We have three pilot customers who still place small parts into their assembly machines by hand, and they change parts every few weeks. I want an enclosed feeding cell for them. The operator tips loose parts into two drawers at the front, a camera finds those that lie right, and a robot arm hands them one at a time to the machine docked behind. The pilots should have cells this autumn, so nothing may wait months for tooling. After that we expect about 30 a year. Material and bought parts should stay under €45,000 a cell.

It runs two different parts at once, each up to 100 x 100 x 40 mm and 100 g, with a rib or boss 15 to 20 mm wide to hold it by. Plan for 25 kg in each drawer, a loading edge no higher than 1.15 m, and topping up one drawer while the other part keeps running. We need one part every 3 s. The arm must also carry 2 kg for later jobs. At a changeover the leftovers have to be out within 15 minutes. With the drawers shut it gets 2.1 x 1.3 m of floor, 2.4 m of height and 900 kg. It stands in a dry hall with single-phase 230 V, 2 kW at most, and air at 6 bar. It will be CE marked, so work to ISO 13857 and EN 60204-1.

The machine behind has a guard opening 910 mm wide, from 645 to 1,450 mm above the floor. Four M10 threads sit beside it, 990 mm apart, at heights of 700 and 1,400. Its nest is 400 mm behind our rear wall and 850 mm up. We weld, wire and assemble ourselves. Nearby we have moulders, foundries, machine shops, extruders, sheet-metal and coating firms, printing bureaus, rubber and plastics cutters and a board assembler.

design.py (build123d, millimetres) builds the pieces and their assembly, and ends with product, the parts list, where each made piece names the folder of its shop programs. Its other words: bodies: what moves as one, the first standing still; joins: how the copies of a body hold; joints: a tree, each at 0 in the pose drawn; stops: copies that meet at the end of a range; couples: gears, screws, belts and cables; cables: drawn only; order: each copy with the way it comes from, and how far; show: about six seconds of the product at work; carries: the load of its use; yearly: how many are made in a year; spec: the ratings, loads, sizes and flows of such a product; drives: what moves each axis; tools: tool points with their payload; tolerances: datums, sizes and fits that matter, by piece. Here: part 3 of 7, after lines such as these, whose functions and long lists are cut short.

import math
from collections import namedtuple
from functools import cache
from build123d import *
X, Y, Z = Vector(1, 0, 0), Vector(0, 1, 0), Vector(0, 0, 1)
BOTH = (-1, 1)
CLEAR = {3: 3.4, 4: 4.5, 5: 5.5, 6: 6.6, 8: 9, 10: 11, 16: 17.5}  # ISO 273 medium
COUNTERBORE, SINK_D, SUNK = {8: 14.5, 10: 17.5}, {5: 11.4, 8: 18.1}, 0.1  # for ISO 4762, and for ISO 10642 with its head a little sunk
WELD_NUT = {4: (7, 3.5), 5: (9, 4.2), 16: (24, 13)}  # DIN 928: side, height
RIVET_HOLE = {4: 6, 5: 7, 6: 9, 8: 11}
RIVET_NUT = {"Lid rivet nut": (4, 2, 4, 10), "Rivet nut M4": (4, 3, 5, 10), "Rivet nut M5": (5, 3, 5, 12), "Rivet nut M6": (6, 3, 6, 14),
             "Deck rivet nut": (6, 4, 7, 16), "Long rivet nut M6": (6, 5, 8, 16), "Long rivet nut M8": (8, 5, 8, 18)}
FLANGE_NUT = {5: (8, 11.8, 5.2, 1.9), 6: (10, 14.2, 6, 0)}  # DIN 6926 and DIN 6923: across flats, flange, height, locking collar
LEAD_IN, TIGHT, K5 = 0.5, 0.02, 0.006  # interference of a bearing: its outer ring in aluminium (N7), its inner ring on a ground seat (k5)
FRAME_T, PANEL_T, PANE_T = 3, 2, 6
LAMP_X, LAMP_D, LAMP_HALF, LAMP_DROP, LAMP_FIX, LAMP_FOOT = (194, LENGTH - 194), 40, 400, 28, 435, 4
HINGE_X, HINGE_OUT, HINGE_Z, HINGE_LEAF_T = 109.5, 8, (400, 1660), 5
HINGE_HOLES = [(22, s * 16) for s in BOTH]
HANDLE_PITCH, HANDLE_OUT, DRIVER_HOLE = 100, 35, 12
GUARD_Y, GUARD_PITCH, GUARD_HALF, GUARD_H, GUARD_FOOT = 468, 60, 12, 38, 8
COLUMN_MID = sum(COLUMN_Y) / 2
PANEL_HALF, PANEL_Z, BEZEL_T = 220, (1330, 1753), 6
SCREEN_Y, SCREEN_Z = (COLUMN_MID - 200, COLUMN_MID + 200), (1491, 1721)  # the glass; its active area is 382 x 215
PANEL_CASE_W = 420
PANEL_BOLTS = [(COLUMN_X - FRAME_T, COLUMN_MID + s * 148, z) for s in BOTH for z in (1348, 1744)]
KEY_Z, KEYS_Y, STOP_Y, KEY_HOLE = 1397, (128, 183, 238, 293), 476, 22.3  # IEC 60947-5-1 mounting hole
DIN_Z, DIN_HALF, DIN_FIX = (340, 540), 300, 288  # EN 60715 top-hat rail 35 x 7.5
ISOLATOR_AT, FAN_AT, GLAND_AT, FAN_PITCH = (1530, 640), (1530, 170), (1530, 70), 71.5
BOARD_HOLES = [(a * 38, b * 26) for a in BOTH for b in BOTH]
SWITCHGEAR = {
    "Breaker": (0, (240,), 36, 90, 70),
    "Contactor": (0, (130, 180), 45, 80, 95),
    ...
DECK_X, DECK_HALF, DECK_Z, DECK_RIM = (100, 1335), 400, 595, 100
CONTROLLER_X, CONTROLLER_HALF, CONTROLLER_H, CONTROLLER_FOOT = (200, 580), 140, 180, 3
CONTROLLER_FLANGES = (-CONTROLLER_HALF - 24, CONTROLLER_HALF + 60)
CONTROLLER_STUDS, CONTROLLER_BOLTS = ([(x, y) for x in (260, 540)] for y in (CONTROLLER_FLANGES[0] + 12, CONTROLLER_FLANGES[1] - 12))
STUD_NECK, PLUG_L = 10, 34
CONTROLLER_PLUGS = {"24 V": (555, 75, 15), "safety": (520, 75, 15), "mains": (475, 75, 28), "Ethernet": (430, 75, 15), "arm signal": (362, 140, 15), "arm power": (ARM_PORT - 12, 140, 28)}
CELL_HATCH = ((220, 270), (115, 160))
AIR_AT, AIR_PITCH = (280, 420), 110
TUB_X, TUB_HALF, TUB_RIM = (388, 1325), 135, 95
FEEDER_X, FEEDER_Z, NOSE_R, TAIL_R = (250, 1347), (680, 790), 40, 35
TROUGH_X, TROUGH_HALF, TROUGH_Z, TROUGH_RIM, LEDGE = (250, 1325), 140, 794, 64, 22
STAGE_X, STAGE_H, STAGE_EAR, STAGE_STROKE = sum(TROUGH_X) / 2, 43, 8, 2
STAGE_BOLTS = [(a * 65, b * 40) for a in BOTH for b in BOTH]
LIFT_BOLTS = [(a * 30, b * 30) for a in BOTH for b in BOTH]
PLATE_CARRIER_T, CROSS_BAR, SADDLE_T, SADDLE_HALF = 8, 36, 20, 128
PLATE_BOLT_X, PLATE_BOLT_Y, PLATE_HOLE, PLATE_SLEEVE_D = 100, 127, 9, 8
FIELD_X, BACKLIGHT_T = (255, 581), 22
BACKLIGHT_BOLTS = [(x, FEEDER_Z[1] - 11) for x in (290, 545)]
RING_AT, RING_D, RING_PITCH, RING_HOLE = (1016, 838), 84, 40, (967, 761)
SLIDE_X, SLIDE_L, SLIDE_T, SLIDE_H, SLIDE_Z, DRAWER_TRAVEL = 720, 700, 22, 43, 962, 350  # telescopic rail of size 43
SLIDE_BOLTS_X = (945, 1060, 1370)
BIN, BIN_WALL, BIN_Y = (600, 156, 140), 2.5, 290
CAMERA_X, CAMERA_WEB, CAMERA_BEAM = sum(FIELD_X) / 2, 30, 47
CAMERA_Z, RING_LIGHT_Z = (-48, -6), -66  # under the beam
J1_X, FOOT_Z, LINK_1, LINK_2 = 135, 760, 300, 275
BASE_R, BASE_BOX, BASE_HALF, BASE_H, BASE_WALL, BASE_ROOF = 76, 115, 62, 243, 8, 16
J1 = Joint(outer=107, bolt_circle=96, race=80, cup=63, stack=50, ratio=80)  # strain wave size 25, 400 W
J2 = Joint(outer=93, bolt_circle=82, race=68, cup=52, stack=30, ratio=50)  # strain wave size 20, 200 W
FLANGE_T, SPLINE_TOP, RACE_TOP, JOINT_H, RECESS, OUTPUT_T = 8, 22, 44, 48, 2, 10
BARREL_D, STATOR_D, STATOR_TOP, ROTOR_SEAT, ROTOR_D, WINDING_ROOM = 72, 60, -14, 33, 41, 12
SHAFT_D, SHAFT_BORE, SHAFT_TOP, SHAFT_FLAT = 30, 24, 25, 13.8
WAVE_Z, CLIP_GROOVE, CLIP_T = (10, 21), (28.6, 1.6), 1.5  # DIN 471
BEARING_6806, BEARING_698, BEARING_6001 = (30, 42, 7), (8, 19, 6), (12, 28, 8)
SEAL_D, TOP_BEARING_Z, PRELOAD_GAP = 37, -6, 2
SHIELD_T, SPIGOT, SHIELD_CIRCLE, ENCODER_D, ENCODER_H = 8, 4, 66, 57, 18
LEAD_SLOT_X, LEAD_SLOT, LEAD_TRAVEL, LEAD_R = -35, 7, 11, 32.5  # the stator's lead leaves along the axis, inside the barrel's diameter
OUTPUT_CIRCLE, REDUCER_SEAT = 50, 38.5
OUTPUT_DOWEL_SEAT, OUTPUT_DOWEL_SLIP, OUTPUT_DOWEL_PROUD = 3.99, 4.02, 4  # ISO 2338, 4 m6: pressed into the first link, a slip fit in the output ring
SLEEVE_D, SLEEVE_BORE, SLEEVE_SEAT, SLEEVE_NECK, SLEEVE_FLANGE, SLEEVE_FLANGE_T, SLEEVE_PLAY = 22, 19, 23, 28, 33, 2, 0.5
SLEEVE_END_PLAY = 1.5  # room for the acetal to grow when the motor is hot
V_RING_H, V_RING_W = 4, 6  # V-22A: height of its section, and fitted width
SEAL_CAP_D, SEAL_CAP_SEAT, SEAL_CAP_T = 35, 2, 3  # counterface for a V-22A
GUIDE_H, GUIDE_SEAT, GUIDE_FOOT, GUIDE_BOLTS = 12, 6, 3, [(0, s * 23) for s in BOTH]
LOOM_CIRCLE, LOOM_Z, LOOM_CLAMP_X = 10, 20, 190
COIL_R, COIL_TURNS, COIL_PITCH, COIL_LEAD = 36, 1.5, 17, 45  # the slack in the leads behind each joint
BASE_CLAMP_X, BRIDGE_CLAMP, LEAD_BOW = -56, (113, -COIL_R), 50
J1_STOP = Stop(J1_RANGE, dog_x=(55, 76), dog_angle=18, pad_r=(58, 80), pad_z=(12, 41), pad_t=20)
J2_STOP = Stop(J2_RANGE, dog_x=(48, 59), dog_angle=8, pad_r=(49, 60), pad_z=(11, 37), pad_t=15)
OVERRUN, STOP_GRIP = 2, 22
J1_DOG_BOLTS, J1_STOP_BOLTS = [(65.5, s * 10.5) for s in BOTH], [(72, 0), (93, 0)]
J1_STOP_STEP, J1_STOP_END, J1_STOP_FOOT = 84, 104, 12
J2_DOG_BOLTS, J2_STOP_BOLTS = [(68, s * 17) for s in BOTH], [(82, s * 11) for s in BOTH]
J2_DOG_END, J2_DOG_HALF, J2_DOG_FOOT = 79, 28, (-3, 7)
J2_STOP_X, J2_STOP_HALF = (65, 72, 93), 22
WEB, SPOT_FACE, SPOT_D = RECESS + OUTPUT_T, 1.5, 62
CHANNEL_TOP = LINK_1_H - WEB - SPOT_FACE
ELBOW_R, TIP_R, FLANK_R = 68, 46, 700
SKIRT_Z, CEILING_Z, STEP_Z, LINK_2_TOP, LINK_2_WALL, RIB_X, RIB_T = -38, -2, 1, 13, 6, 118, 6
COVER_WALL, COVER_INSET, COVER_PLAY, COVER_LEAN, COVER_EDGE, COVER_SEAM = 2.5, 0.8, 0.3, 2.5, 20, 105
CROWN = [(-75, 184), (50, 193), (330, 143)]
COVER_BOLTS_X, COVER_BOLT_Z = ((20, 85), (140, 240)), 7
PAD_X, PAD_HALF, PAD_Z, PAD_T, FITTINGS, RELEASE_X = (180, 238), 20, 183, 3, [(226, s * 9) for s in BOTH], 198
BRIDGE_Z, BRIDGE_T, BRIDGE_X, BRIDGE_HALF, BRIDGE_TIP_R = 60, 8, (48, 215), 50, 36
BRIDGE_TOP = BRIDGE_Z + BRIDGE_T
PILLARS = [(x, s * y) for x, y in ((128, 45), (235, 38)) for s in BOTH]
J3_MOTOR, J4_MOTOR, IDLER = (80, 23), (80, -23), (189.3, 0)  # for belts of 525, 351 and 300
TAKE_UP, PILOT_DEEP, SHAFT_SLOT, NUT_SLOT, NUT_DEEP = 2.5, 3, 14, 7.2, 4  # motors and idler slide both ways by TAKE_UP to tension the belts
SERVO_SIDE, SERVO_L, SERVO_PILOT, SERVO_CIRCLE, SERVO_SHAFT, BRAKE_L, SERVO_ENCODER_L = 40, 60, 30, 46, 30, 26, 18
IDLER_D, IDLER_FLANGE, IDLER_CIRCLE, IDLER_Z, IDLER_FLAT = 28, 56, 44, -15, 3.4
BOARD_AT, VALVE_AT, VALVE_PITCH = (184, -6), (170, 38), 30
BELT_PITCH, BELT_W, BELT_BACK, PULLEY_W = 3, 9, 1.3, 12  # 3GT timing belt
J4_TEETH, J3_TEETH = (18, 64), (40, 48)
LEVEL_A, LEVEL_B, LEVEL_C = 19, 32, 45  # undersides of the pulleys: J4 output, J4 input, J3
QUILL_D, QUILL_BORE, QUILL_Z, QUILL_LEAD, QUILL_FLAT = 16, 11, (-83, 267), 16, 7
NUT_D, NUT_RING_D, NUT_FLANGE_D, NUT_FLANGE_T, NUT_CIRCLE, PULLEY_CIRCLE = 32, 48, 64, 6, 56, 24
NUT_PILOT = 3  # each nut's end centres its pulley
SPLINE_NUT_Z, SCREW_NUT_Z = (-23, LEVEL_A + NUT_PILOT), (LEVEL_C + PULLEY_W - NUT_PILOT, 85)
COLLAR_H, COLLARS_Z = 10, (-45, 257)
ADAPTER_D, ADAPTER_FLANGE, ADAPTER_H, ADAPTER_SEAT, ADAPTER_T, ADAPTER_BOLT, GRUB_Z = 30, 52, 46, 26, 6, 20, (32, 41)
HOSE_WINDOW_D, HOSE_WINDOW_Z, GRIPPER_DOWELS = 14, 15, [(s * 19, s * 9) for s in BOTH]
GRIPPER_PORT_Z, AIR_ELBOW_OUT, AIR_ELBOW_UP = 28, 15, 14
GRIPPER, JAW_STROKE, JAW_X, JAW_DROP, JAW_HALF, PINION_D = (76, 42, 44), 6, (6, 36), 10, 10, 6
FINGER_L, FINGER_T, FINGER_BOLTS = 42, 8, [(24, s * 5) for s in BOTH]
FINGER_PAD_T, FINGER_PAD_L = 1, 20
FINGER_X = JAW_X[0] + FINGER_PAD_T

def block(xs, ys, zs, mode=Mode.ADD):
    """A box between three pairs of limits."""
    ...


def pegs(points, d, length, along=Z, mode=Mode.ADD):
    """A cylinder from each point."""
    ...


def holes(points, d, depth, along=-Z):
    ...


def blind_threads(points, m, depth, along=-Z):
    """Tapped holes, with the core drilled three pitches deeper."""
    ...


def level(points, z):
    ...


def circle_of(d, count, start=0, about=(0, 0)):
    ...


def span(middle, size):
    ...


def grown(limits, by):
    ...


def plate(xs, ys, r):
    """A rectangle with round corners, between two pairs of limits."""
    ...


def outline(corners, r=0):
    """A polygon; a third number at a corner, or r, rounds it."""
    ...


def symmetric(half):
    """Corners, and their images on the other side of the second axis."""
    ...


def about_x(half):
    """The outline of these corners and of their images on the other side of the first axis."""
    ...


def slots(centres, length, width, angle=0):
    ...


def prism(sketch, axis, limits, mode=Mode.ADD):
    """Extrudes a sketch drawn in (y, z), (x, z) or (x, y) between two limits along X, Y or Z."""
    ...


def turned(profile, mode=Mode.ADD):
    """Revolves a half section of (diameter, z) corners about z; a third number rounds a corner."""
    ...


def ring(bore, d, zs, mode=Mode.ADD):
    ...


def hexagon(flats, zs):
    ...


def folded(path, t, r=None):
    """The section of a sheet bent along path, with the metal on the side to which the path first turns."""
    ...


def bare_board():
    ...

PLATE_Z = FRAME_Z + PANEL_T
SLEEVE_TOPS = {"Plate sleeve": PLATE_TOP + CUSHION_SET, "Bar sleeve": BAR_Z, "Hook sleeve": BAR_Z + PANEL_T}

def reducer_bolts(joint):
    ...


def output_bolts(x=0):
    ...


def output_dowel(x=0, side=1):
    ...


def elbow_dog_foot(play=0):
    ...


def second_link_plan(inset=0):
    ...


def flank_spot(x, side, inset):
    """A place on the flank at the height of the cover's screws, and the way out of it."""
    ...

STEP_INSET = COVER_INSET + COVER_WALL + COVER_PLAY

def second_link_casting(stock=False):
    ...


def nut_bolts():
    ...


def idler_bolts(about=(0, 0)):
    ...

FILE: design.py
# Seats in the second link's deck: place, bore, and the spot face under it
DECK_SEATS = [((0, 0), BARREL_D + 0.04, J2.outer + 7), (IDLER, IDLER_D + 2 * TAKE_UP + 1, IDLER_FLANGE + 2 * TAKE_UP + 2), ((LINK_2, 0), NUT_RING_D + 0.04, NUT_FLANGE_D + 2)]


def elbow_stop_seat():
    return plate((J2.outer / 2 - 8, J2_STOP_X[2] + 3), span(0, 2 * J2_STOP_HALF + 6), 7)


def make_second_link():
    with BuildPart() as link:
        add(second_link_casting())
        for place, bore, face in DECK_SEATS:
            holes(level([place], 0), face, -CEILING_Z)
            holes(level([place], 0), bore, LINK_2_TOP, Z)
        prism(elbow_stop_seat(), Z, (CEILING_Z, 0), Mode.SUBTRACT)
        holes(level(J2_STOP_BOLTS, 0), 8, LINK_2_TOP, Z)
        holes(level(reducer_bolts(J2) + PILLARS, CEILING_Z), 5, LINK_2_TOP - CEILING_Z, Z)
        holes(level(nut_bolts() + idler_bolts(IDLER), 0), 4, LINK_2_TOP, Z)
        for x in COVER_BOLTS_X[0] + COVER_BOLTS_X[1]:
            for s in BOTH:
                spot, out = flank_spot(x, s, STEP_INSET - 0.2)
                blind_threads([spot], 3, 7.2, -out)
    return link.part


def cover_body(wall):
    """The hood over the second link, or with wall the room in it: upright skirt, leaning sides and an arched crown."""
    plan = second_link_plan(COVER_INSET + wall)
    arch = [(x, z - wall) for x, z in CROWN]
    with BuildSketch(mode=Mode.PRIVATE) as above:
        with BuildLine():
            ThreePointArc(*arch)
            Polyline(arch[2], (arch[2][0], 230), (arch[0][0], 230), arch[0])
        make_face()
    with BuildPart(mode=Mode.PRIVATE) as hood:
        extrude(Pos(0, 0, LINK_2_TOP) * plan, 200, taper=COVER_LEAN)
        prism(above.sketch, Y, span(0, 3 * ELBOW_R), Mode.SUBTRACT)
        fillet(hood.faces().sort_by(Axis.Z)[-1].edges(), COVER_EDGE - wall)
        prism(plan, Z, (STEP_Z, LINK_2_TOP))
    return hood.part


@cache
def whole_cover():
    with BuildPart(mode=Mode.PRIVATE) as cover:
        add(cover_body(0))
        prism(plate(PAD_X, (-PAD_HALF, PAD_HALF), 10), Z, (PAD_Z - 30, PAD_Z))
        add(cover_body(COVER_WALL), mode=Mode.SUBTRACT)
        prism(plate(grown(PAD_X, -COVER_WALL), span(0, 2 * (PAD_HALF - COVER_WALL)), 10 - COVER_WALL), Z, (PAD_Z - 30, PAD_Z - PAD_T), Mode.SUBTRACT)
        for x in COVER_BOLTS_X[0] + COVER_BOLTS_X[1]:
            for s in BOTH:
                spot, out = flank_spot(x, s, 0)
                holes([spot], CLEAR[3], 6, -out)
    return cover.part


def make_elbow_cover():
    with BuildPart() as cover:
        add(whole_cover())
        split(bisect_by=Plane.YZ.offset(COVER_SEAM - 0.25), keep=Keep.BOTTOM)
    return cover.part


def make_quill_cover():
    with BuildPart() as cover:
        add(whole_cover())
        split(bisect_by=Plane.YZ.offset(COVER_SEAM + 0.25), keep=Keep.TOP)
        holes([(LINK_2, 0, PAD_Z)], 35, 60)
        holes(level(FITTINGS, PAD_Z), CLEAR[5], PAD_T)
        holes([(RELEASE_X, 0, PAD_Z)], 12.5, PAD_T)
    return cover.part


# ---------------------------------------------------------------- arm: shoulder and elbow joints

def barrel_end(joint):
    return STATOR_TOP - joint.stack - WINDING_ROOM

def shaft_end(joint):
    return barrel_end(joint) - SHIELD_T - 9


def sleeve_end(joint):
    return barrel_end(joint) - SHIELD_T - ENCODER_H - GUIDE_SEAT + SLEEVE_END_PLAY


def guide_mouth(joint):
    return barrel_end(joint) - SHIELD_T - ENCODER_H - GUIDE_H


def coil_end(joint):
    return guide_mouth(joint) - COIL_LEAD - COIL_TURNS * COIL_PITCH


def shield_bolts():
    return circle_of(SHIELD_CIRCLE, 4, 45)


def lead_slot(zs):
    prism(slots([(LEAD_SLOT_X, 0)], LEAD_TRAVEL + LEAD_SLOT, LEAD_SLOT), Z, zs, Mode.SUBTRACT)


def motor_housing_profile(joint):
    end, rim, pilot, top = barrel_end(joint), joint.outer + 5, joint.outer + 0.04, FLANGE_T + RECESS
    seat, stator = BEARING_6806[1] - TIGHT, STATOR_D + 0.04
    return [(stator + 1, end), (BARREL_D - 1, end), (BARREL_D, end + LEAD_IN), (BARREL_D, 0), (rim - 1, 0), (rim, LEAD_IN), (rim, top - LEAD_IN), (rim - 1, top),
            (pilot + 1, top), (pilot, top - LEAD_IN), (pilot, FLANGE_T), (SEAL_D + 1, FLANGE_T), (SEAL_D, FLANGE_T - LEAD_IN), (SEAL_D, TOP_BEARING_Z + BEARING_6806[2]),
            (seat, TOP_BEARING_Z + BEARING_6806[2]), (seat, TOP_BEARING_Z + LEAD_IN), (seat + 1, TOP_BEARING_Z), (STATOR_D - 4, TOP_BEARING_Z), (STATOR_D - 4, STATOR_TOP),
            (stator, STATOR_TOP), (stator, end + LEAD_IN)]


def motor_housing(joint):
    with BuildPart() as housing:
        turned(motor_housing_profile(joint))
        holes(level(reducer_bolts(joint), FLANGE_T), CLEAR[5], FLANGE_T)
        blind_threads(level(shield_bolts(), barrel_end(joint)), 3, 8, Z)
        lead_slot((barrel_end(joint), barrel_end(joint) + WINDING_ROOM))
    return housing.part


def make_j1_motor_housing():
    return motor_housing(J1)


def make_j2_motor_housing():
    return motor_housing(J2)


def end_shield_profile():
    """Its bearing floats in it, on a wave spring that holds the shaft against the bearing in the housing."""
    seat, spigot, floor = BEARING_6806[1] + 0.02, STATOR_D, SPIGOT - BEARING_6806[2] - PRELOAD_GAP
    return [(SEAL_D, -SHIELD_T), (BARREL_D - 2, -SHIELD_T), (BARREL_D - 1, LEAD_IN - SHIELD_T), (BARREL_D - 1, 0), (spigot, 0), (spigot, SPIGOT - LEAD_IN), (spigot - 1, SPIGOT),
            (seat + 1, SPIGOT), (seat, SPIGOT - LEAD_IN), (seat, floor), (SEAL_D, floor)]


@cache
def make_end_shield():
    with BuildPart() as shield:
        turned(end_shield_profile())
        holes(level(shield_bolts(), 0), 3.2, SHIELD_T)
        lead_slot((-SHIELD_T, SPIGOT))
    return shield.part


def rotor_shaft_profile(joint, stock=0):
    end, seat, lower = shaft_end(joint), SHAFT_D + K5 + stock, barrel_end(joint) + SPIGOT
    return [(SHAFT_BORE + 1, end), (seat - 1, end), (seat, end + LEAD_IN), (seat, lower), (ROTOR_SEAT - 1, lower), (ROTOR_SEAT, lower + LEAD_IN), (ROTOR_SEAT, STATOR_TOP),
            (ROTOR_SEAT + 3, STATOR_TOP), (ROTOR_SEAT + 3, STATOR_TOP + 5), (ROTOR_SEAT, STATOR_TOP + 5), (ROTOR_SEAT, TOP_BEARING_Z), (seat, TOP_BEARING_Z),
            (seat, SHAFT_TOP - LEAD_IN), (seat - 1, SHAFT_TOP), (SHAFT_BORE + 1, SHAFT_TOP), (SHAFT_BORE, SHAFT_TOP - LEAD_IN), (SHAFT_BORE, end + LEAD_IN)]


def rotor_shaft(joint):
    with BuildPart() as shaft:
        turned(rotor_shaft_profile(joint))
        block((SHAFT_FLAT, SHAFT_D), span(0, SHAFT_D), (WAVE_Z[0], SHAFT_TOP), Mode.SUBTRACT)  # drives the wave generator
        ring(CLIP_GROOVE[0], SHAFT_D + 1, (WAVE_Z[1], WAVE_Z[1] + CLIP_GROOVE[1]), Mode.SUBTRACT)
    return shaft.part


def make_j1_rotor_shaft():
    return rotor_shaft(J1)


def make_j2_rotor_shaft():
    return rotor_shaft(J2)


def sleeve_profile(joint):
    """The link clamps its flange on the output ring; its neck lines the link's web and ends in a flare; its far end runs in the loom guide."""
    end, under, top = sleeve_end(joint), JOINT_H - OUTPUT_T, JOINT_H + OUTPUT_T + SPOT_FACE
    seat, flange = SLEEVE_SEAT + 0.04, JOINT_H + SLEEVE_FLANGE_T
    return [(SLEEVE_BORE, end), (SLEEVE_D - 1, end), (SLEEVE_D, end + 1), (SLEEVE_D, under - 1), (seat, under), (seat, JOINT_H), (SLEEVE_FLANGE, JOINT_H), (SLEEVE_FLANGE, flange),
            (SLEEVE_NECK, flange), (SLEEVE_NECK, top - LEAD_IN), (SLEEVE_NECK - 1, top), (SLEEVE_NECK - 2, top), (SLEEVE_BORE + 2, top - 4), (SLEEVE_BORE, flange)]


def cable_sleeve(joint):
    with BuildPart() as sleeve:
        turned(sleeve_profile(joint))
    return sleeve.part


def make_j1_cable_sleeve():
    return cable_sleeve(J1)


def make_j2_cable_sleeve():
    return cable_sleeve(J2)


@cache
def make_loom_guide():
    """Centres the sleeve's far end in the hollow shaft; its bell mouth keeps the leads off the sleeve's edge."""
    seat, throat, bell = SLEEVE_D + 0.3, SLEEVE_BORE - 0.4, SLEEVE_BORE + 17
    with BuildPart() as guide:
        turned([(seat + 2, 0), (ENCODER_D - 1, 0), (ENCODER_D - 1, GUIDE_FOOT), (bell, GUIDE_FOOT), (bell, GUIDE_H, 1.5), (throat, GUIDE_H, 5), (throat, GUIDE_SEAT), (seat, GUIDE_SEAT), (seat, 1)])
        holes(level(GUIDE_BOLTS, 0), CLEAR[3], GUIDE_FOOT, Z)
    return guide.part


CLAMP_H = CHANNEL_TOP - LOOM_Z
CLAMP_PILLAR_L = round(-coil_end(J2) - CLAMP_H - BRIDGE_TOP)


@cache
def make_loom_clamp():
    """One in the base and one in each link: a joint works on the length of lead between two of them, and on no plug."""
    with BuildPart() as clamp:
        pegs([(0, 0, 0)], 5, 6, -Z)
        hexagon(8, (0, 6))
        pegs([(-7, 0, CLAMP_H)], 23, 14, X)
        holes([(-7, 0, CLAMP_H)], 16, 14, X)
    return clamp.part


def make_stator(joint):
    with BuildPart() as stator:
        ring(ROTOR_D + 1, STATOR_D, (STATOR_TOP - joint.stack, STATOR_TOP))
        ring(ROTOR_D + 3, STATOR_D - 6, (STATOR_TOP - joint.stack - 7, STATOR_TOP + 6))  # end windings
    return stator.part


def make_rotor(joint):
    with BuildPart() as rotor:
        ring(ROTOR_SEAT + 0.04, ROTOR_D, (STATOR_TOP - joint.stack, STATOR_TOP))
    return rotor.part


@cache
def make_encoder_head():
    with BuildPart() as head:
        turned([(46, 0), (BARREL_D - 1, 0), (BARREL_D - 1, -2), (ENCODER_D, -2), (ENCODER_D, -ENCODER_H), (SHAFT_BORE + 1, -ENCODER_H), (SHAFT_BORE + 1, -11), (46, -11)])
        holes(level(GUIDE_BOLTS, -ENCODER_H), 3, 6, Z)
        lead_slot((-2, 0))
        holes(level(shield_bolts(), 0), 3.2, 2)
    return head.part


@cache
def make_encoder_ring():
    with BuildPart() as disc:
        ring(SHAFT_D + 0.05, 44, (-9, -3))
    return disc.part


@cache
def make_shaft_seal():
    with BuildPart() as seal:  # 30 x 37 x 4
        turned([(SHAFT_D + 0.05, 0), (SEAL_D, 0), (SEAL_D, 4), (SEAL_D - 2, 4), (SEAL_D - 2, 1.2), (SHAFT_D + 2, 1.2), (SHAFT_D + 2, 3.5), (SHAFT_D + 0.05, 3.5)])
    return seal.part


def seal_cap_profile():
    seat = SHAFT_D + 0.05
    return [(seat + 1, -SEAL_CAP_SEAT), (SEAL_CAP_D - 1, -SEAL_CAP_SEAT), (SEAL_CAP_D, LEAD_IN - SEAL_CAP_SEAT), (SEAL_CAP_D, SEAL_CAP_T - LEAD_IN), (SEAL_CAP_D - 1, SEAL_CAP_T),
            (SHAFT_BORE, SEAL_CAP_T), (SHAFT_BORE, 0), (seat, 0), (seat, LEAD_IN - SEAL_CAP_SEAT)]


@cache
def make_seal_cap():
    """Bonded over the shaft's end, it gives the V ring a whole face to run on."""
    with BuildPart() as cap:
        turned(seal_cap_profile())
    return cap.part


@cache
def make_v_ring():
    """It is stretched over the cable sleeve, up to the flexspline's boss; its lip on the seal cap keeps the grease out of the hollow shaft."""
    bore, rim = SLEEVE_D - 0.6, SLEEVE_D + 2 * V_RING_H
    with BuildPart() as seal:
        turned([(bore, 2), (rim - 1, 0), (rim, 0), (rim - 4, 2.5), (rim, 2.5), (rim - 2, V_RING_W), (bore, V_RING_W)])
    return seal.part


@cache
def make_preload_spring():  # drawn as a plain ring of its fitted height
    return make_washer(SEAL_D + 0.5, BEARING_6806[1] - 0.5, PRELOAD_GAP)


@cache
def make_circlip():
    bore = CLIP_GROOVE[0]
    with BuildPart() as clip:
        ring(bore, bore + 7, (0, CLIP_T))
        block((bore / 2 + 1, bore / 2 + 5), (-6.5, 6.5), (0, CLIP_T))
        block((0, bore), (-1.5, 1.5), (0, CLIP_T), Mode.SUBTRACT)
        holes([(bore / 2 + 2.5, s * 4, 0) for s in BOTH], 2, CLIP_T, Z)
    return clip.part


def o_ring_bore(joint):
    return joint.cup + 8


def make_o_ring(joint):
    with BuildPart() as o_ring:
        Torus(o_ring_bore(joint) / 2 + 0.75, 0.75)
    return o_ring.part


def make_circular_spline(joint):
    with BuildPart() as spline:
        ring(joint.cup + 0.2, joint.outer, (FLANGE_T, SPLINE_TOP))
        ring(o_ring_bore(joint) - 0.5, o_ring_bore(joint) + 3.5, (FLANGE_T, FLANGE_T + 1.2), Mode.SUBTRACT)
        holes(level(reducer_bolts(joint), SPLINE_TOP), CLEAR[5], SPLINE_TOP)
    return spline.part


def raceway(d, z, reach=2):
    """The V in which crossed rollers or angular-contact balls run."""
    return [(d, z - reach), (d + 2 * reach, z), (d, z + reach)]


def make_bearing_race(joint):
    bore, bolts = joint.race + 0.1, reducer_bolts(joint)
    with BuildPart() as race:
        turned([(joint.outer, RACE_TOP), (joint.outer, SPLINE_TOP), (bore, SPLINE_TOP), *raceway(bore, 31), (bore, RACE_TOP)])
        holes(level(bolts, RACE_TOP), CLEAR[5], RACE_TOP)
        holes(level(bolts, REDUCER_SEAT), 9.2, RACE_TOP, Z)
    return race.part


def make_output_ring(joint):
    under, low = JOINT_H - OUTPUT_T, SPLINE_TOP + 1
    with BuildPart() as output:
        turned([(joint.race, low), *raceway(joint.race, 31), (joint.race, JOINT_H - LEAD_IN), (joint.race - 1, JOINT_H), (SLEEVE_SEAT, JOINT_H), (SLEEVE_SEAT, under), (joint.cup + 3, under), (joint.cup + 3, low)])
        holes(level(output_bolts(), JOINT_H), 6, OUTPUT_T)
        holes(level(output_dowel(), JOINT_H), OUTPUT_DOWEL_SLIP, 6)
    return output.part


def make_flexspline(joint):
    under = JOINT_H - OUTPUT_T
    with BuildPart() as cup:
        turned([(joint.cup, FLANGE_T + 1), (joint.cup, under - 1), (36, under - 1), (36, under), (SLEEVE_SEAT + 2, under), (SLEEVE_SEAT + 2, under - 4), (36, under - 4), (36, under - 2), (joint.cup - 2, under - 2), (joint.cup - 2, FLANGE_T + 1)])
    return cup.part


def make_wave_generator(joint):
    """Slides onto the shaft's flat, up to its shoulder, and a circlip keeps it there."""
    with BuildPart() as generator:
        ring(SHAFT_D + 0.04, joint.cup - 2.2, WAVE_Z)
        block((SHAFT_FLAT + 0.02, SHAFT_D / 2 + 1), (-6, 6), WAVE_Z)
    return generator.part


# ---------------------------------------------------------------- arm: hard stops, each piece drawn along +x from its joint's axis

def pad_angle(stop):
    return 180 - stop.range - OVERRUN - stop.dog_angle


def dog_outline(stop):
    return about_x([(x, x * math.tan(math.radians(stop.dog_angle))) for x in stop.dog_x])


def dog_height(stop):
    return JOINT_H - RECESS - stop.pad_z[0]


def stop_flank(stop, r):
    """The place on a block's flank that lies behind its pad's face, at the radius r."""
    return tuple(Vector(r, -stop.pad_t).rotate(Axis.Z, pad_angle(stop)))[:2]


def shoulder_stop_outline():
    nose, heel = (stop_flank(J1_STOP, r) for r in J1_STOP.pad_r)
    return about_x([nose, heel, (J1_STOP_END, heel[1], 4)])


def elbow_stop_outline():
    root, heel, end = J2_STOP_X
    return about_x([stop_flank(J2_STOP, J2_STOP.pad_r[0]), (*stop_flank(J2_STOP, root), 11), (heel, J2_STOP_HALF, 3), (end, J2_STOP_HALF, 3)])


def counterbores(points, m, grip, top):
    holes(level(points, 0), CLEAR[m], grip, Z)
    holes(level(points, grip), COUNTERBORE[m], top - grip, Z)


def make_shoulder_dog():
    with BuildPart() as dog:
        prism(dog_outline(J1_STOP), Z, (0, dog_height(J1_STOP)))
        counterbores(J1_DOG_BOLTS, 8, STOP_GRIP, dog_height(J1_STOP))
    return dog.part


def make_shoulder_stop():
    top = J1_STOP.pad_z[1]
    with BuildPart() as stop:
        prism(shoulder_stop_outline(), Z, (0, top))
        block((J1_STOP_STEP, J1_STOP_END), span(0, BASE_HALF), (J1_STOP_FOOT, top), Mode.SUBTRACT)
        counterbores(J1_STOP_BOLTS, 10, J1_STOP_FOOT, top)
    return stop.part


def make_elbow_dog():
    """Its foot is let into the first link, and passes under the second link's skirt"""
    with BuildPart() as dog:
        prism(elbow_dog_foot(), Z, J2_DOG_FOOT)
        with Locations(*level(J2_DOG_BOLTS, J2_DOG_FOOT[1])):
            CounterSinkHole(CLEAR[8] / 2, SINK_D[8] / 2, counter_sink_angle=90)
        prism(dog_outline(J2_STOP), Z, (J2_DOG_FOOT[1], dog_height(J2_STOP)))
    return dog.part


def make_elbow_stop():
    with BuildPart() as stop:
        prism(elbow_stop_outline(), Z, (0, J2_STOP.pad_z[1]))
        counterbores(J2_STOP_BOLTS, 8, STOP_GRIP, J2_STOP.pad_z[1])
    return stop.part


@cache
def make_buffer(stop):
    with BuildPart() as buffer:
        block(stop.pad_r, span(0, stop.pad_t), stop.pad_z)
    return buffer.part


# ---------------------------------------------------------------- arm: quill drives and gripper

def servo_bolts(about=(0, 0)):
    return circle_of(SERVO_CIRCLE, 2, 45, about)


def valve_bolts():
    return [(VALVE_AT[0] + s * VALVE_PITCH / 2, VALVE_AT[1]) for s in BOTH]


def board_posts():
    return [(BOARD_AT[0] + u, BOARD_AT[1] + v) for u, v in BOARD_HOLES]


def bridge_outline():
    return about_x([(BRIDGE_X[0], BRIDGE_HALF, 8), (BRIDGE_X[1], BRIDGE_HALF, 30), (LINK_2 + BRIDGE_TIP_R, BRIDGE_TIP_R - 8, 30)])


def take_up_slots(centres, width, spare=0):
    return slots(centres, width + 2 * TAKE_UP + spare, width)


def make_motor_bridge():
    motors, bolts = [J3_MOTOR, J4_MOTOR], servo_bolts(J3_MOTOR) + servo_bolts(J4_MOTOR)
    with BuildPart() as bridge:
        prism(bridge_outline(), Z, (-BRIDGE_T, 0))
        prism(take_up_slots(motors, SERVO_PILOT + 0.1), Z, (-PILOT_DEEP, 0), Mode.SUBTRACT)
        prism(take_up_slots(motors, SHAFT_SLOT), Z, (-BRIDGE_T, 0), Mode.SUBTRACT)
        prism(take_up_slots(bolts, CLEAR[4]), Z, (-BRIDGE_T, 0), Mode.SUBTRACT)
        prism(take_up_slots(bolts, NUT_SLOT, 1), Z, (-BRIDGE_T, NUT_DEEP - BRIDGE_T), Mode.SUBTRACT)  # keep the nuts from turning
        holes([(LINK_2, 0, 0)], NUT_RING_D + 0.04, BRIDGE_T)
        holes(level(nut_bolts(), 0), 4, BRIDGE_T)
        holes(level(PILLARS, 0), CLEAR[5], BRIDGE_T)
        holes(level([BRIDGE_CLAMP], 0), 5, BRIDGE_T)
        holes(level(valve_bolts() + board_posts(), 0), 3, BRIDGE_T)
    return bridge.part


def idler_housing_profile():
    seat, wide, flange = BEARING_698[1] - TIGHT / 2, BEARING_698[2], -NUT_FLANGE_T
    return [(seat + 1, IDLER_Z), (IDLER_D - 1, IDLER_Z), (IDLER_D, IDLER_Z + LEAD_IN), (IDLER_D, flange), (IDLER_FLANGE, flange), (IDLER_FLANGE, 0), (IDLER_D, 0),
            (IDLER_D, LINK_2_TOP - LEAD_IN), (IDLER_D - 1, LINK_2_TOP), (seat + 1, LINK_2_TOP), (seat, LINK_2_TOP - LEAD_IN), (seat, LINK_2_TOP - wide), (16, LINK_2_TOP - wide),
            (16, IDLER_Z + wide), (seat, IDLER_Z + wide), (seat, IDLER_Z + LEAD_IN)]


def make_idler_housing():
    with BuildPart() as housing:
        turned(idler_housing_profile())
        prism(take_up_slots(idler_bolts(), CLEAR[4]), Z, (-NUT_FLANGE_T, 0), Mode.SUBTRACT)
    return housing.part


def idler_shaft_profile(stock=0):
    d, top = BEARING_698[0] + K5 + stock, LEVEL_B + PULLEY_W
    return [(0, IDLER_Z - 3), (10, IDLER_Z - 3), (11, IDLER_Z - 2.5), (11, IDLER_Z), (d, IDLER_Z), (d, top - LEAD_IN), (d - 1, top), (0, top)]


def make_idler_shaft():
    with BuildPart() as shaft:
        turned(idler_shaft_profile())
        block((IDLER_FLAT, 5), (-4, 4), (LEVEL_A, LEVEL_B + PULLEY_W), Mode.SUBTRACT)
    return shaft.part


def pulley_d(teeth):
    return teeth * BELT_PITCH / math.pi - 0.76


def pulley(teeth, bore, hub=None):
    """A flanged 3GT pulley on z = 0; hub: its diameter and limits."""
    d = pulley_d(teeth)
    ring(bore, d, (0, PULLEY_W))
    holes(level(circle_of(d - 0.4, teeth), 1), 1.7, PULLEY_W - 2, Z)
    for z in (0, PULLEY_W - 1):
        ring(bore, d + 4, (z, z + 1))
    if hub:
        ring(bore, hub[0], hub[1])


def motor_pulley(teeth, hub_zs):
    with BuildPart() as wheel:
        pulley(teeth, 8.02, (16, hub_zs))
        holes([(0, 0, sum(hub_zs) / 2)], 3, 8, X)
    return wheel.part


J3_HUB, J4_HUB = (-8, 0), (PULLEY_W, PULLEY_W + 10)


def make_j3_motor_pulley():
    return motor_pulley(J3_TEETH[0], J3_HUB)


def make_j4_motor_pulley():
    return motor_pulley(J4_TEETH[0], J4_HUB)


def idler_pulley(teeth, hub_l):
    with BuildPart() as wheel:
        pulley(teeth, BEARING_698[0] + 0.05, (11, (-hub_l, 0)))
        block((IDLER_FLAT + 0.03, 5), (-2.5, 2.5), (0.1, PULLEY_W))  # its bore has a flat
    return wheel.part


def make_idler_wheel():
    return idler_pulley(J4_TEETH[1], LEVEL_B - LEVEL_A - PULLEY_W)


def make_idler_pinion():
    return idler_pulley(J4_TEETH[0], LEVEL_A - LINK_2_TOP)


def make_nut_pulley(teeth):
    bolts = level(circle_of(PULLEY_CIRCLE, 4, 45), PULLEY_W)
    seat = NUT_D + 0.02
    with BuildPart() as wheel:
        pulley(teeth, QUILL_D + 1)
        turned([(0, 0), (seat + 1, 0), (seat, LEAD_IN), (seat, NUT_PILOT), (0, NUT_PILOT)], Mode.SUBTRACT)  # H7 on the nut's ground end
        holes(bolts, CLEAR[3], PULLEY_W)
        holes(bolts, 5.9, 4)
    return wheel.part


def belt_loop(a, d_a, b, d_b, thick, width):
    """An endless band over two wheels, in the xy plane and centred on z = 0."""
    a, b = Vector(*a), Vector(*b)
    along, lean = (b - a).normalized(), (d_a - d_b) / 2 / (b - a).length
    left, right = (along * lean + Z.cross(along) * s * math.sqrt(1 - lean ** 2) for s in (1, -1))
    with BuildPart() as belt:
        with BuildSketch():
            for out, mode in ((thick, Mode.ADD), (0, Mode.SUBTRACT)):
                r_a, r_b = d_a / 2 + out, d_b / 2 + out
                with BuildLine():
                    ThreePointArc(a + left * r_a, a - along * r_a, a + right * r_a)
                    Line(a + right * r_a, b + right * r_b)
                    ThreePointArc(b + right * r_b, b + along * r_b, b + left * r_b)
                    Line(b + left * r_b, a + left * r_a)
                make_face(mode=mode)
        extrude(amount=width / 2, both=True)
    return belt.part


def make_timing_belt(a, b, teeth):  # drawn without its teeth
    return belt_loop(a, pulley_d(teeth[0]), b, pulley_d(teeth[1]), BELT_BACK, BELT_W)


def servo_section(zs, relief_from):
    prism(plate(span(0, SERVO_SIDE), span(0, SERVO_SIDE), 3), Z, zs)
    holes(level(circle_of(SERVO_CIRCLE + 10, 2, 45), relief_from), 18, zs[1] - relief_from, Z)


@cache
def make_servo_case():
    with BuildPart() as case:
        servo_section((0, SERVO_L), 5)
        pegs([(0, 0, 0)], SERVO_PILOT, 2.5, -Z)
        holes(level(servo_bolts(), 5), CLEAR[4], 5)
        holes([(0, 0, 6)], 19, SERVO_L - 12, Z)
        holes([(0, 0, -2.5)], 8.06, SERVO_L + 2.5, Z)
    return case.part


@cache
def make_servo_rotor():
    with BuildPart() as rotor:
        pegs([(0, 0, -SERVO_SHAFT)], 8, SERVO_SHAFT + SERVO_L - 1)
        pegs([(0, 0, 6.05)], 18, SERVO_L - 12.1)
        block((3.5, 5), (-4, 4), (-SERVO_SHAFT, -6), Mode.SUBTRACT)
    return rotor.part


def make_servo_brake():
    with BuildPart() as brake:
        servo_section((0, BRAKE_L), 0)
    return brake.part


@cache
def make_servo_encoder():
    with BuildPart() as encoder:
        servo_section((0, SERVO_ENCODER_L), 0)
    return encoder.part


def spline_grooves(d, zs, mode):
    pegs([(0, s * (QUILL_D / 2 + 0.3), zs[0]) for s in BOTH], d, zs[1] - zs[0], Z, mode)


def make_quill():  # 16 h7; the screw's groove is left out
    with BuildPart() as quill:
        turned([(QUILL_BORE, QUILL_Z[0]), (QUILL_D - 1, QUILL_Z[0]), (QUILL_D, QUILL_Z[0] + LEAD_IN), (QUILL_D, QUILL_Z[1] - LEAD_IN), (QUILL_D - 1, QUILL_Z[1]), (QUILL_BORE, QUILL_Z[1])])
        spline_grooves(2.4, QUILL_Z, Mode.SUBTRACT)
        block((QUILL_FLAT, QUILL_D), span(0, QUILL_D), (QUILL_Z[0] + 3, QUILL_Z[0] + 18), Mode.SUBTRACT)  # takes the adapter's set screws
    return quill.part


def quill_nut(zs, race_z, pulley_end):
    low, high = zs
    turned([(QUILL_D + 0.06, low), (NUT_D - 1, low), (NUT_D, low + LEAD_IN), *raceway(NUT_D, race_z), (NUT_D, high - LEAD_IN), (NUT_D - 1, high), (QUILL_D + 0.06, high)])
    holes(level(circle_of(PULLEY_CIRCLE, 4, 45), zs[pulley_end]), 3, 8, -Z if pulley_end else Z)


def make_spline_nut():
    with BuildPart() as nut:
        quill_nut(SPLINE_NUT_Z, -3, 1)
        spline_grooves(2.34, SPLINE_NUT_Z, Mode.ADD)
    return nut.part


def make_screw_nut():
    with BuildPart() as nut:
        quill_nut(SCREW_NUT_Z, BRIDGE_TOP + 3, 0)
    return nut.part


@cache
def make_nut_ring():
    """The outer ring of a nut's bearing; its flange bears on z = 0."""
    bore = NUT_D + 0.08
    with BuildPart() as outer:
        turned([(NUT_RING_D, 12), (NUT_RING_D, NUT_FLANGE_T), (NUT_FLANGE_D, NUT_FLANGE_T), (NUT_FLANGE_D, 0), (NUT_RING_D, 0), (NUT_RING_D, -BRIDGE_T), (bore, -BRIDGE_T), *raceway(bore, 3), (bore, 12)])
        holes(level(circle_of(NUT_CIRCLE, 4, 45), 0), CLEAR[4], NUT_FLANGE_T, Z)
    return outer.part


@cache
def make_stop_collar():
    with BuildPart() as collar:
        ring(QUILL_D, 30, (0, COLLAR_H))
        block((0, 15), (-0.6, 0.6), (0, COLLAR_H), Mode.SUBTRACT)
        pegs([(11.5, -7, COLLAR_H / 2)], 3, 14, Y)
    return collar.part


def adapter_profile():
    bore = QUILL_D + 0.02
    return [(QUILL_BORE, 0), (ADAPTER_FLANGE - 1, 0), (ADAPTER_FLANGE, LEAD_IN), (ADAPTER_FLANGE, ADAPTER_T), (ADAPTER_D, ADAPTER_T), (ADAPTER_D, ADAPTER_H - LEAD_IN),
            (ADAPTER_D - 1, ADAPTER_H), (bore + 1, ADAPTER_H), (bore, ADAPTER_H - LEAD_IN), (bore, ADAPTER_SEAT), (QUILL_BORE, ADAPTER_SEAT)]


def make_gripper_adapter():
    with BuildPart() as adapter:
        turned(adapter_profile())
        holes([(s * ADAPTER_BOLT, 0, 0) for s in BOTH], CLEAR[4], ADAPTER_T, Z)
        holes([(ADAPTER_D / 2, 0, z) for z in GRUB_Z], 5, ADAPTER_D / 2, -X)
        holes([(0, ADAPTER_D / 2, HOSE_WINDOW_Z)], HOSE_WINDOW_D, ADAPTER_D, -Y)  # a hose leaves to each side
        holes(level(GRIPPER_DOWELS, 0), 2.99, ADAPTER_T, Z)
    return adapter.part


def make_gripper_body():
    long, wide, high = GRIPPER
    with BuildPart() as body:
        prism(plate(span(0, long), span(0, wide), 3), Z, (0, high))
        block((-20.05, 20.05), (-9, 9), (3, 11), Mode.SUBTRACT)
        block(span(0, long), (-6, 6), (0, 3), Mode.SUBTRACT)
        holes([(s * ADAPTER_BOLT, 0, high) for s in BOTH], 4, 9)
        holes(level(GRIPPER_DOWELS, high), 3.02, 6)
        for s in BOTH:
            holes([(0, s * wide / 2, GRIPPER_PORT_Z)], 5, 5, Y * -s)  # the ports that open and shut it
        holes([(0, 0, 11)], 4.05, 7, Z)
        holes([(0, 0, 18)], 7, 2.1, Z)
    return body.part


@cache
def make_air_elbow():
    with BuildPart() as elbow:
        pegs([(0, 0, 0)], 5, 4, -Z)
        hexagon(8, (0, 5))
        pegs([(0, 0, 5)], 7, AIR_ELBOW_OUT - 5)
        pegs([(-4.5, 0, AIR_ELBOW_OUT)], 9, AIR_ELBOW_UP + 4.5, X)
        holes([(-1.5, 0, AIR_ELBOW_OUT)], 4, AIR_ELBOW_UP + 1.5, X)
        holes([(0, 0, AIR_ELBOW_OUT)], 2.5, AIR_ELBOW_OUT + 4)
    return elbow.part


def make_gripper_pinion():
    with BuildPart() as pinion:
        turned([(0, 4.5), (PINION_D, 4.5), (PINION_D, 10.95), (4, 10.95), (4, 18.05), (6, 18.05), (6, 20), (0, 20)])
    return pinion.part


@cache
def make_gripper_jaw():
    with BuildPart() as jaw:
        block((JAW_STROKE - 20, 20), (PINION_D / 2 + 0.5, 8.95), (3.05, 10.95))  # piston rack
        block((JAW_X[0], 20), (PINION_D / 2 + 0.5, 5.95), (2, 4))
        block(JAW_X, (-5.95, 5.95), (-1, 2.2))
        block(JAW_X, (-JAW_HALF, JAW_HALF), (-JAW_DROP, -0.3))
        holes(level(FINGER_BOLTS, -JAW_DROP), 4, 9, Z)
    return jaw.part


def finger_outline():
    inner, outer = FINGER_X, JAW_X[1]
    return outline([(inner, 0), (inner, -FINGER_L, 1), (inner + 3, -FINGER_L, 1), (inner + FINGER_T, 12 - FINGER_L), (inner + FINGER_T, -FINGER_T, 4.5), (outer, -FINGER_T, 1), (outer, 0)])


@cache
def make_finger():
    with BuildPart() as finger:
        prism(finger_outline(), Y, (-JAW_HALF, JAW_HALF))
        holes(level(FINGER_BOLTS, 0), CLEAR[4], FINGER_T)
    return finger.part


@cache
def make_finger_pad():
    with BuildPart() as pad:
        block((JAW_X[0], FINGER_X), (-JAW_HALF, JAW_HALF), (1 - FINGER_L, 1 - FINGER_L + FINGER_PAD_L))
    return pad.part


def make_arm_board():  # encoder supply, gyroscope, brake and valve drivers
    return bare_board()


def make_valve():
    with BuildPart() as valve:
        block((-26, 26), (-6, 6), (0, 24))
        holes([(s * VALVE_PITCH / 2, 0, 0) for s in BOTH], CLEAR[3], 24, Z)
    return valve.part


# ---------------------------------------------------------------- standard parts and bought units

CAP_HEAD = {3: (5.5, 2.5), 4: (7, 3), 5: (8.5, 4), 6: (10, 5), 8: (13, 6), 10: (16, 8)}  # diameter, key
BUTTON_HEAD = {3: (5.7, 2), 4: (7.6, 2.5), 5: (9.5, 3), 6: (10.5, 4), 8: (14, 5)}


@cache
def make_screw(standard, m, length):
    tip = min(0.12 * m, 0.6)
    shank = [(0, -length), (m - 2 * tip, -length), (m, tip - length)]
    d, key = (CAP_HEAD if standard == "ISO4762" else BUTTON_HEAD)[m]
    head, top = {
        "ISO4762": ([(m, 0), (d, 0), (d, 0.9 * m), (d - 0.16 * m, m)], m),
        "ISO7380": ([(m, 0), (d, 0), (d, 0.08 * m), (0.9 * d, 0.24 * m), (0.7 * d, 0.43 * m), (0.5 * d, 0.55 * m)], 0.55 * m),
        "ISO7380-2": ([(m, 0), (2.27 * m, 0), (2.27 * m, 0.16 * m), (0.9 * d, 0.2 * m), (0.7 * d, 0.43 * m), (0.5 * d, 0.55 * m)], 0.55 * m),
        "ISO10642": ([(m, -0.62 * m), (2.24 * m, 0)], 0),
        "ISO4026": ([(m, 0)], 0),
        "ISO4017": ([(m, 0)], 0),
        "knob": ([(m, 0), (2.4 * m, 0), (2.4 * m, 3.6 * m), (4 * m, 3.6 * m), (4 * m, 5.8 * m), (3.6 * m, 6 * m)], 6 * m),
        "keyhole stud": ([(m, 0), (STUD_NECK, 0), (STUD_NECK, CONTROLLER_FOOT + 0.2), (3 * m, CONTROLLER_FOOT + 0.7), (3 * m, m)], m),
    }[standard]
    with BuildPart() as screw:
        turned([*shank, *head, (0, top)])
        if standard == "ISO4017":
            hexagon(1.6 * m, (0, 0.7 * m))
        elif standard != "knob":
            with BuildSketch(Plane.XY.offset(top)):
                RegularPolygon((m / 2 if standard == "ISO4026" else key) / 2, 6, major_radius=False)
            extrude(amount=-0.38 * m, mode=Mode.SUBTRACT)
    return screw.part


@cache
def make_nut(m, flats, high, collar=0):
    with BuildPart() as nut:
        hexagon(flats, (0, high))
        if collar:
            pegs([(0, 0, high)], 0.9 * flats, collar)
        holes([(0, 0, 0)], m, high + collar, Z)
    return nut.part


@cache
def make_weld_nut(m):
    side, high = WELD_NUT[m]
    with BuildPart() as nut:
        block(span(0, side), span(0, side), (0, high))
        holes([(0, 0, 0)], m, high, Z)
    return nut.part


@cache
def make_flange_nut(m):
    flats, flange, high, collar = FLANGE_NUT[m]
    with BuildPart() as nut:
        add(make_nut(m, flats, high, collar))
        ring(m, flange, (0, 1))
    return nut.part


@cache
def make_rivet_nut(name, head=0):  # a flush head is left out
    m, sheet, start, end = RIVET_NUT[name]
    d = RIVET_HOLE[m]
    with BuildPart() as nut:
        turned([(d, 0), (d, -sheet), (d + 3, -sheet), (d + 3, 0.5 - start), (d, -start), (d, -end), (m, -end), (m, -start), (CLEAR[m], 0.5 - start), (CLEAR[m], 0)])
        if head:
            ring(CLEAR[m], d + 3, (0, head))
    return nut.part


@cache
def make_earth_stud():  # with its washers and nut
    with BuildPart() as earth:
        turned([(0, 0), (12, 0), (12, 4), (6, 4), (6, 14), (0, 14)])
        hexagon(10, (4, 9))
    return earth.part


@cache
def make_grommet(hole, groove):
    half = [(hole, groove / 2), (hole + 3, groove / 2), (hole + 3, groove / 2 + 1), (hole - 1, groove / 2 + 3), (hole - 5, groove / 2 + 3), (hole - 7, groove / 2 + 1.5)]
    with BuildPart() as grommet:
        turned(half + [(d, -z) for d, z in half[::-1]])
    return grommet.part


@cache
def make_washer(bore, d, thick):
    with BuildPart() as washer:
        ring(bore, d, (0, thick))
    return washer.part


def make_plate_sleeve(name):
    return make_washer(5.3, PLATE_SLEEVE_D, SLEEVE_TOPS[name] - PLATE_Z)


@cache
def make_pin(d, length):
    end = d / 10
    with BuildPart() as pin:
        turned([(0, 0), (d - 2 * end, 0), (d, end), (d, length - end), (d - 2 * end, length), (0, length)])
    return pin.part

@cache
def make_spacer(m, flats, length):
    """A hexagon spacer with a stud below z = 0 and a tapped hole in its top."""
    with BuildPart() as spacer:
        hexagon(flats, (0, length))
        pegs([(0, 0, 0)], m, 2 * m, -Z)
        holes([(0, 0, length)], m, 2 * m)
    return spacer.part


@cache
def make_bearing_ring(size, outer):
    bore, d, wide = size
    between = bore + 0.32 * (d - bore)
    with BuildPart() as race:
        ring(*((between + 0.5, d) if outer else (bore, between)), (0, wide))
    return race.part


@cache
def make_motor_bearing(outer):  # the balls are drawn as a rib on the inner ring
    bore, d, wide = BEARING_6806
    between, far = bore + 0.32 * (d - bore) + 0.06 * outer, d if outer else bore
    with BuildPart() as race:
        turned([(far, 0), (between, 0), *raceway(between, wide / 2), (between, wide), (far, wide)])
    return race.part


@cache
def make_levelling_foot():
    with BuildPart() as foot:
        turned([(0, 0), (80, 0), (80, 6), (34, 16), (16, 16), (16, 82), (0, 82)])
        hexagon(22, (16, 26))
        hexagon(10, (82, 90))
    return foot.part


@cache
def make_hinge_leaf(side):
    """The leaf on the post (side -1) has the pin and the outer knuckles."""
    with BuildPart() as leaf:
        block((side * 7, side * 34), (0, HINGE_LEAF_T), (-30, 30))
        for zs in ([(-10, 10)] if side > 0 else [(-30, -10.1), (10.1, 30)]):
            pegs([(0, HINGE_OUT, zs[0])], 13, zs[1] - zs[0])
            block((side * 2, side * 8), (1.5, HINGE_LEAF_T + 1), zs)
        pegs([(0, HINGE_OUT, -20)], 6 + 0.08 * (side > 0), 40, Z, Mode.SUBTRACT if side > 0 else Mode.ADD)
        holes([(side * u, 0, v) for u, v in HINGE_HOLES], CLEAR[6], HINGE_LEAF_T, Y)
    return leaf.part


@cache
def make_handle():
    half = HANDLE_PITCH / 2 + 6
    with BuildPart() as handle:
        prism(folded([(-half, 0), (-half, HANDLE_OUT), (half, HANDLE_OUT), (half, 0)], 12, 5), Y, (-7, 7))
        holes([(s * HANDLE_PITCH / 2, 0, 0) for s in BOTH], 6, 12, Z)
    return handle.part


@cache
def make_guard_block(high):  # guard lock, door catch, or the part of either that is on the door
    with BuildPart() as guard:
        prism(plate((-42, 42), (-GUARD_HALF, GUARD_HALF), 3), Z, (0, high))
        holes([(s * GUARD_PITCH / 2, 0, 0) for s in BOTH], CLEAR[4], high, Z)
        holes([(s * GUARD_PITCH / 2, 0, GUARD_FOOT) for s in BOTH], 12, high, Z)
    return guard.part


def make_touch_panel():
    """Drawn flat, as (y, z) of the column's front."""
    with BuildPart() as panel:
        prism(plate(span(COLUMN_MID, 2 * PANEL_HALF), PANEL_Z, 6), Z, (0, BEZEL_T))
        block(span(COLUMN_MID, PANEL_CASE_W), (SCREEN_Z[0] - 25, PANEL_Z[1] - 21), (-52, 0))
        block(grown(SCREEN_Y, 1), grown(SCREEN_Z, 1), (BEZEL_T - 2, BEZEL_T), Mode.SUBTRACT)
        holes([(y, KEY_Z, 0) for y in (*KEYS_Y, STOP_Y)], KEY_HOLE, BEZEL_T, Z)
        holes([(y, z, 0) for _, y, z in PANEL_BOLTS], 5, 5.5, Z)
    return panel.part


def make_display():
    with BuildPart() as display:
        block(SCREEN_Y, SCREEN_Z, (BEZEL_T - 2, BEZEL_T))
    return display.part


@cache
def make_push_button():
    with BuildPart() as button:
        turned([(0, -38), (20, -38), (20, -16), (22, -16), (22, 0), (29.5, 0), (28, 2.5), (23, 2.5), (23, 1.5), (0, 1.5)])
    return button.part


def make_stop_button():
    with BuildPart() as button:
        turned([(0, -48), (20, -48), (20, -18), (22, -18), (22, 0), (30, 0), (30, 14), (36, 19), (37, 28), (33, 32), (0, 34)])
    return button.part


def make_isolator():
    with BuildPart() as body:
        block((-25, 25), (-28, 28), (-62, 0))
        holes([(0, 0, 0)], 22, 14)
    return body.part


def make_isolator_handle():
    with BuildPart() as handle:
        turned([(0, -12), (22, -12), (22, 0), (64, 0), (64, 8), (50, 14), (0, 14)])
        block((-6, 6), (-28, 28), (10, 34))
        holes([(-6, 20, 24)], 8.5, 12, X)  # for a padlock
    return handle.part


def make_gland():
    with BuildPart() as gland:
        turned([(0, -8), (16, -8), (16, 0), (15.2, 3.5), (15.2, 5.5), (21.2, 5.5), (21.2, 19), (15.2, 25), (0, 25)])
        hexagon(19, (0, 3.5))
        holes([(0, 0, 25)], 9, 33)
    return gland.part


def make_fan():
    with BuildPart() as fan:
        prism(plate((-40, 40), (-40, 40), 4), Z, (0, 25))
        ring(36, 76, (0, 25), Mode.SUBTRACT)
        for k in range(2):
            with Locations(Rot(0, 0, 90 * k)):
                Box(78, 5, 4, align=(Align.CENTER, Align.CENTER, Align.MIN))
        holes([(s * FAN_PITCH / 2, s * FAN_PITCH / 2, 0) for s in BOTH], 4, 12, Z)
    return fan.part


@cache
def make_din_rail():
    half = [(12.5, 1), (12.5, 7.5), (17.5, 7.5), (17.5, 6.5), (13.5, 6.5), (13.5, 0)]
    with BuildPart() as rail:
        prism(outline(symmetric(half)), X, (-DIN_HALF, DIN_HALF))
        holes([(s * DIN_FIX, 0, 0) for s in BOTH], CLEAR[5], 1, Z)
    return rail.part


@cache
def make_switchgear(name):
    wide, high, deep = SWITCHGEAR[name][2:]
    with BuildPart() as device:
        block(span(0, wide), span(0, high), (4, 0.75 * deep))
        block(span(0, wide), span(0, 0.55 * high), (4, deep))
        block(span(0, wide), (-17.5, 17.5), (6.5, 7.5), Mode.SUBTRACT)  # the clip on its back
        block(span(0, wide), (-16.9, 16.9), (4, 6.5), Mode.SUBTRACT)
    return device.part


def make_controller():
    with BuildPart() as controller:
        block(CONTROLLER_X, (-CONTROLLER_HALF, CONTROLLER_HALF), (0, CONTROLLER_H))
        block(CONTROLLER_X, CONTROLLER_FLANGES, (0, CONTROLLER_FOOT))
        holes(level(CONTROLLER_BOLTS, 0), CLEAR[6], CONTROLLER_FOOT, Z)
        prism(slots([(x, y - 10) for x, y in CONTROLLER_STUDS], 21 + STUD_NECK, STUD_NECK + 1, 90), Z, (0, CONTROLLER_FOOT), Mode.SUBTRACT)  # its inner foot slides under two studs
        for x, z, d in CONTROLLER_PLUGS.values():
            pegs([(x, CONTROLLER_HALF, z)], d, PLUG_L, Y)
        prism(plate(*CELL_HATCH, 4), Y, (CONTROLLER_HALF, CONTROLLER_HALF + 3))
    return controller.part


def make_purge_bin():
    long, wide, high = BIN
    with BuildPart() as tray:
        prism(plate((-long, 0), (0, wide), 6), Z, (0, high))
        prism(plate(grown((-long, 0), -BIN_WALL), grown((0, wide), -BIN_WALL), 6 - BIN_WALL), Z, (BIN_WALL, high), Mode.SUBTRACT)
        prism(slots([(wide / 2, high - 28)], 90, 25), X, (-long, BIN_WALL - long), Mode.SUBTRACT)  # hand hole
    return tray.part


def make_air_unit():  # filter, regulator and dump valve
    with BuildPart() as unit:
        block(span(0, AIR_PITCH + 20), (-15, 15), (0, 3))
        block((-42, 42), (-22, 22), (0, 52))
        pegs([(-20, -22, 28)], 38, 85, -Y)
        pegs([(-20, 22, 28)], 30, 45, Y)
        pegs([(0, 0, 0)], 14, 16, -Z)
        holes([(s * AIR_PITCH / 2, 0, 0) for s in BOTH], CLEAR[4], 3, Z)
    return unit.part


@cache
def make_lamp():
    with BuildPart() as lamp:
        pegs([(0, -LAMP_HALF, -LAMP_DROP)], LAMP_D, 2 * LAMP_HALF, Y)
        for s in BOTH:
            block((-12, 12), (s * (LAMP_HALF - 25), s * (LAMP_HALF - 1)), (-LAMP_DROP, 0))
            block((-12, 12), (s * (LAMP_HALF - 25), s * (LAMP_FIX + 10)), (-LAMP_FOOT, 0))
        holes([(0, s * LAMP_FIX, 0) for s in BOTH], CLEAR[5], LAMP_FOOT)
    return lamp.part


@cache
def make_camera():
    with BuildPart() as camera:
        block((-CAMERA_WEB, CAMERA_WEB), (-22, 22), CAMERA_Z)
        holes([(0, 0, CAMERA_Z[0])], 25.4, 6, Z)  # C-mount
        holes([(-CAMERA_WEB, s * 12, sum(CAMERA_Z) / 2) for s in BOTH], 4, 8, X)
    return camera.part


@cache
def make_lens():
    with BuildPart() as lens:
        turned([(0, 4), (25.4, 4), (25.4, 0), (33, 0), (33, -38), (27, -38), (24, -35), (0, -36)])
    return lens.part


@cache
def make_ring_light():
    with BuildPart() as light:
        turned([(38, 0), (90, 0), (90, -20), (86, -20), (42, -15), (38, -15)])
        holes([(0, s * 32, 0) for s in BOTH], 4, 8)
    return light.part


@cache
def make_backlight():
    with BuildPart() as light:
        block(FIELD_X, (-TUB_HALF, TUB_HALF), (FEEDER_Z[1] - BACKLIGHT_T, FEEDER_Z[1]))
        for s in BOTH:
            holes([(x, s * TUB_HALF, z) for x, z in BACKLIGHT_BOLTS], 5, 10, Y * -s)
    return light.part


def stage_flange():
    prism(plate((-75, 75), (-55, 55), 6), Z, (0, STAGE_EAR))
    holes(level(STAGE_BOLTS, 0), CLEAR[6], STAGE_EAR, Z)


@cache
def make_stage_base():
    with BuildPart() as base:
        stage_flange()
        block((-55, 55), (-55, 55), (STAGE_EAR, STAGE_H - 13))
        block(span(0, 80 + 2 * STAGE_STROKE), (-45.05, 45.05), (9.95, 22.05), Mode.SUBTRACT)
        block(span(0, 86), (-31, 31), (22, STAGE_H), Mode.SUBTRACT)
    return base.part


@cache
def make_stage_table():
    with BuildPart() as table:
        block((-40, 40), (-45, 45), (10, 22))  # the coil, between its guides
        block((-40, 40), (-30, 30), (22, STAGE_H - 12))
        prism(plate((-55, 55), (-75, 75), 6), Z, (STAGE_H - 12, STAGE_H))
        holes([(v, u, STAGE_H) for u, v in STAGE_BOLTS], 6, 12)
    return table.part


STAGE_Z = DECK_Z + PANEL_T
LIFT_H = TROUGH_Z - SADDLE_T - STAGE_Z - 2 * STAGE_H


@cache
def make_lift_magnet():
    with BuildPart() as magnet:
        stage_flange()
        pegs([(0, 0, STAGE_EAR)], 100, LIFT_H - 16 - STAGE_EAR)
        holes([(0, 0, 14 - STAGE_STROKE)], 76.1, 38 + 2 * STAGE_STROKE, Z)
        holes([(0, 0, 52)], 64.1, LIFT_H, Z)
    return magnet.part


@cache
def make_lift_coil():
    with BuildPart() as coil:
        turned([(70, 14), (76, 14), (76, 52), (64, 52), (64, LIFT_H - 12), (110, LIFT_H - 12), (110, LIFT_H), (0, LIFT_H), (0, LIFT_H - 12), (54, LIFT_H - 12), (54, 47), (70, 47)])
        holes(level(LIFT_BOLTS, LIFT_H), 6, 12)
    return coil.part


@cache
def make_lifting_ring():
    with BuildPart() as lifter:
        prism(plate(span(0, RING_PITCH + 16), (-12, 12), 3), Z, (0, 2))
        block((-9, 9), (-12, 2), (2, 11))
        with Locations((0, -5 - RING_D / 2, 6)):
            Torus(RING_D / 2, 3)
        holes([(s * RING_PITCH / 2, 0, 0) for s in BOTH], CLEAR[4], 2, Z)
    return lifter.part


def slide_holes(y):
    return [(x - SLIDE_X, y, 0) for x in SLIDE_BOLTS_X]
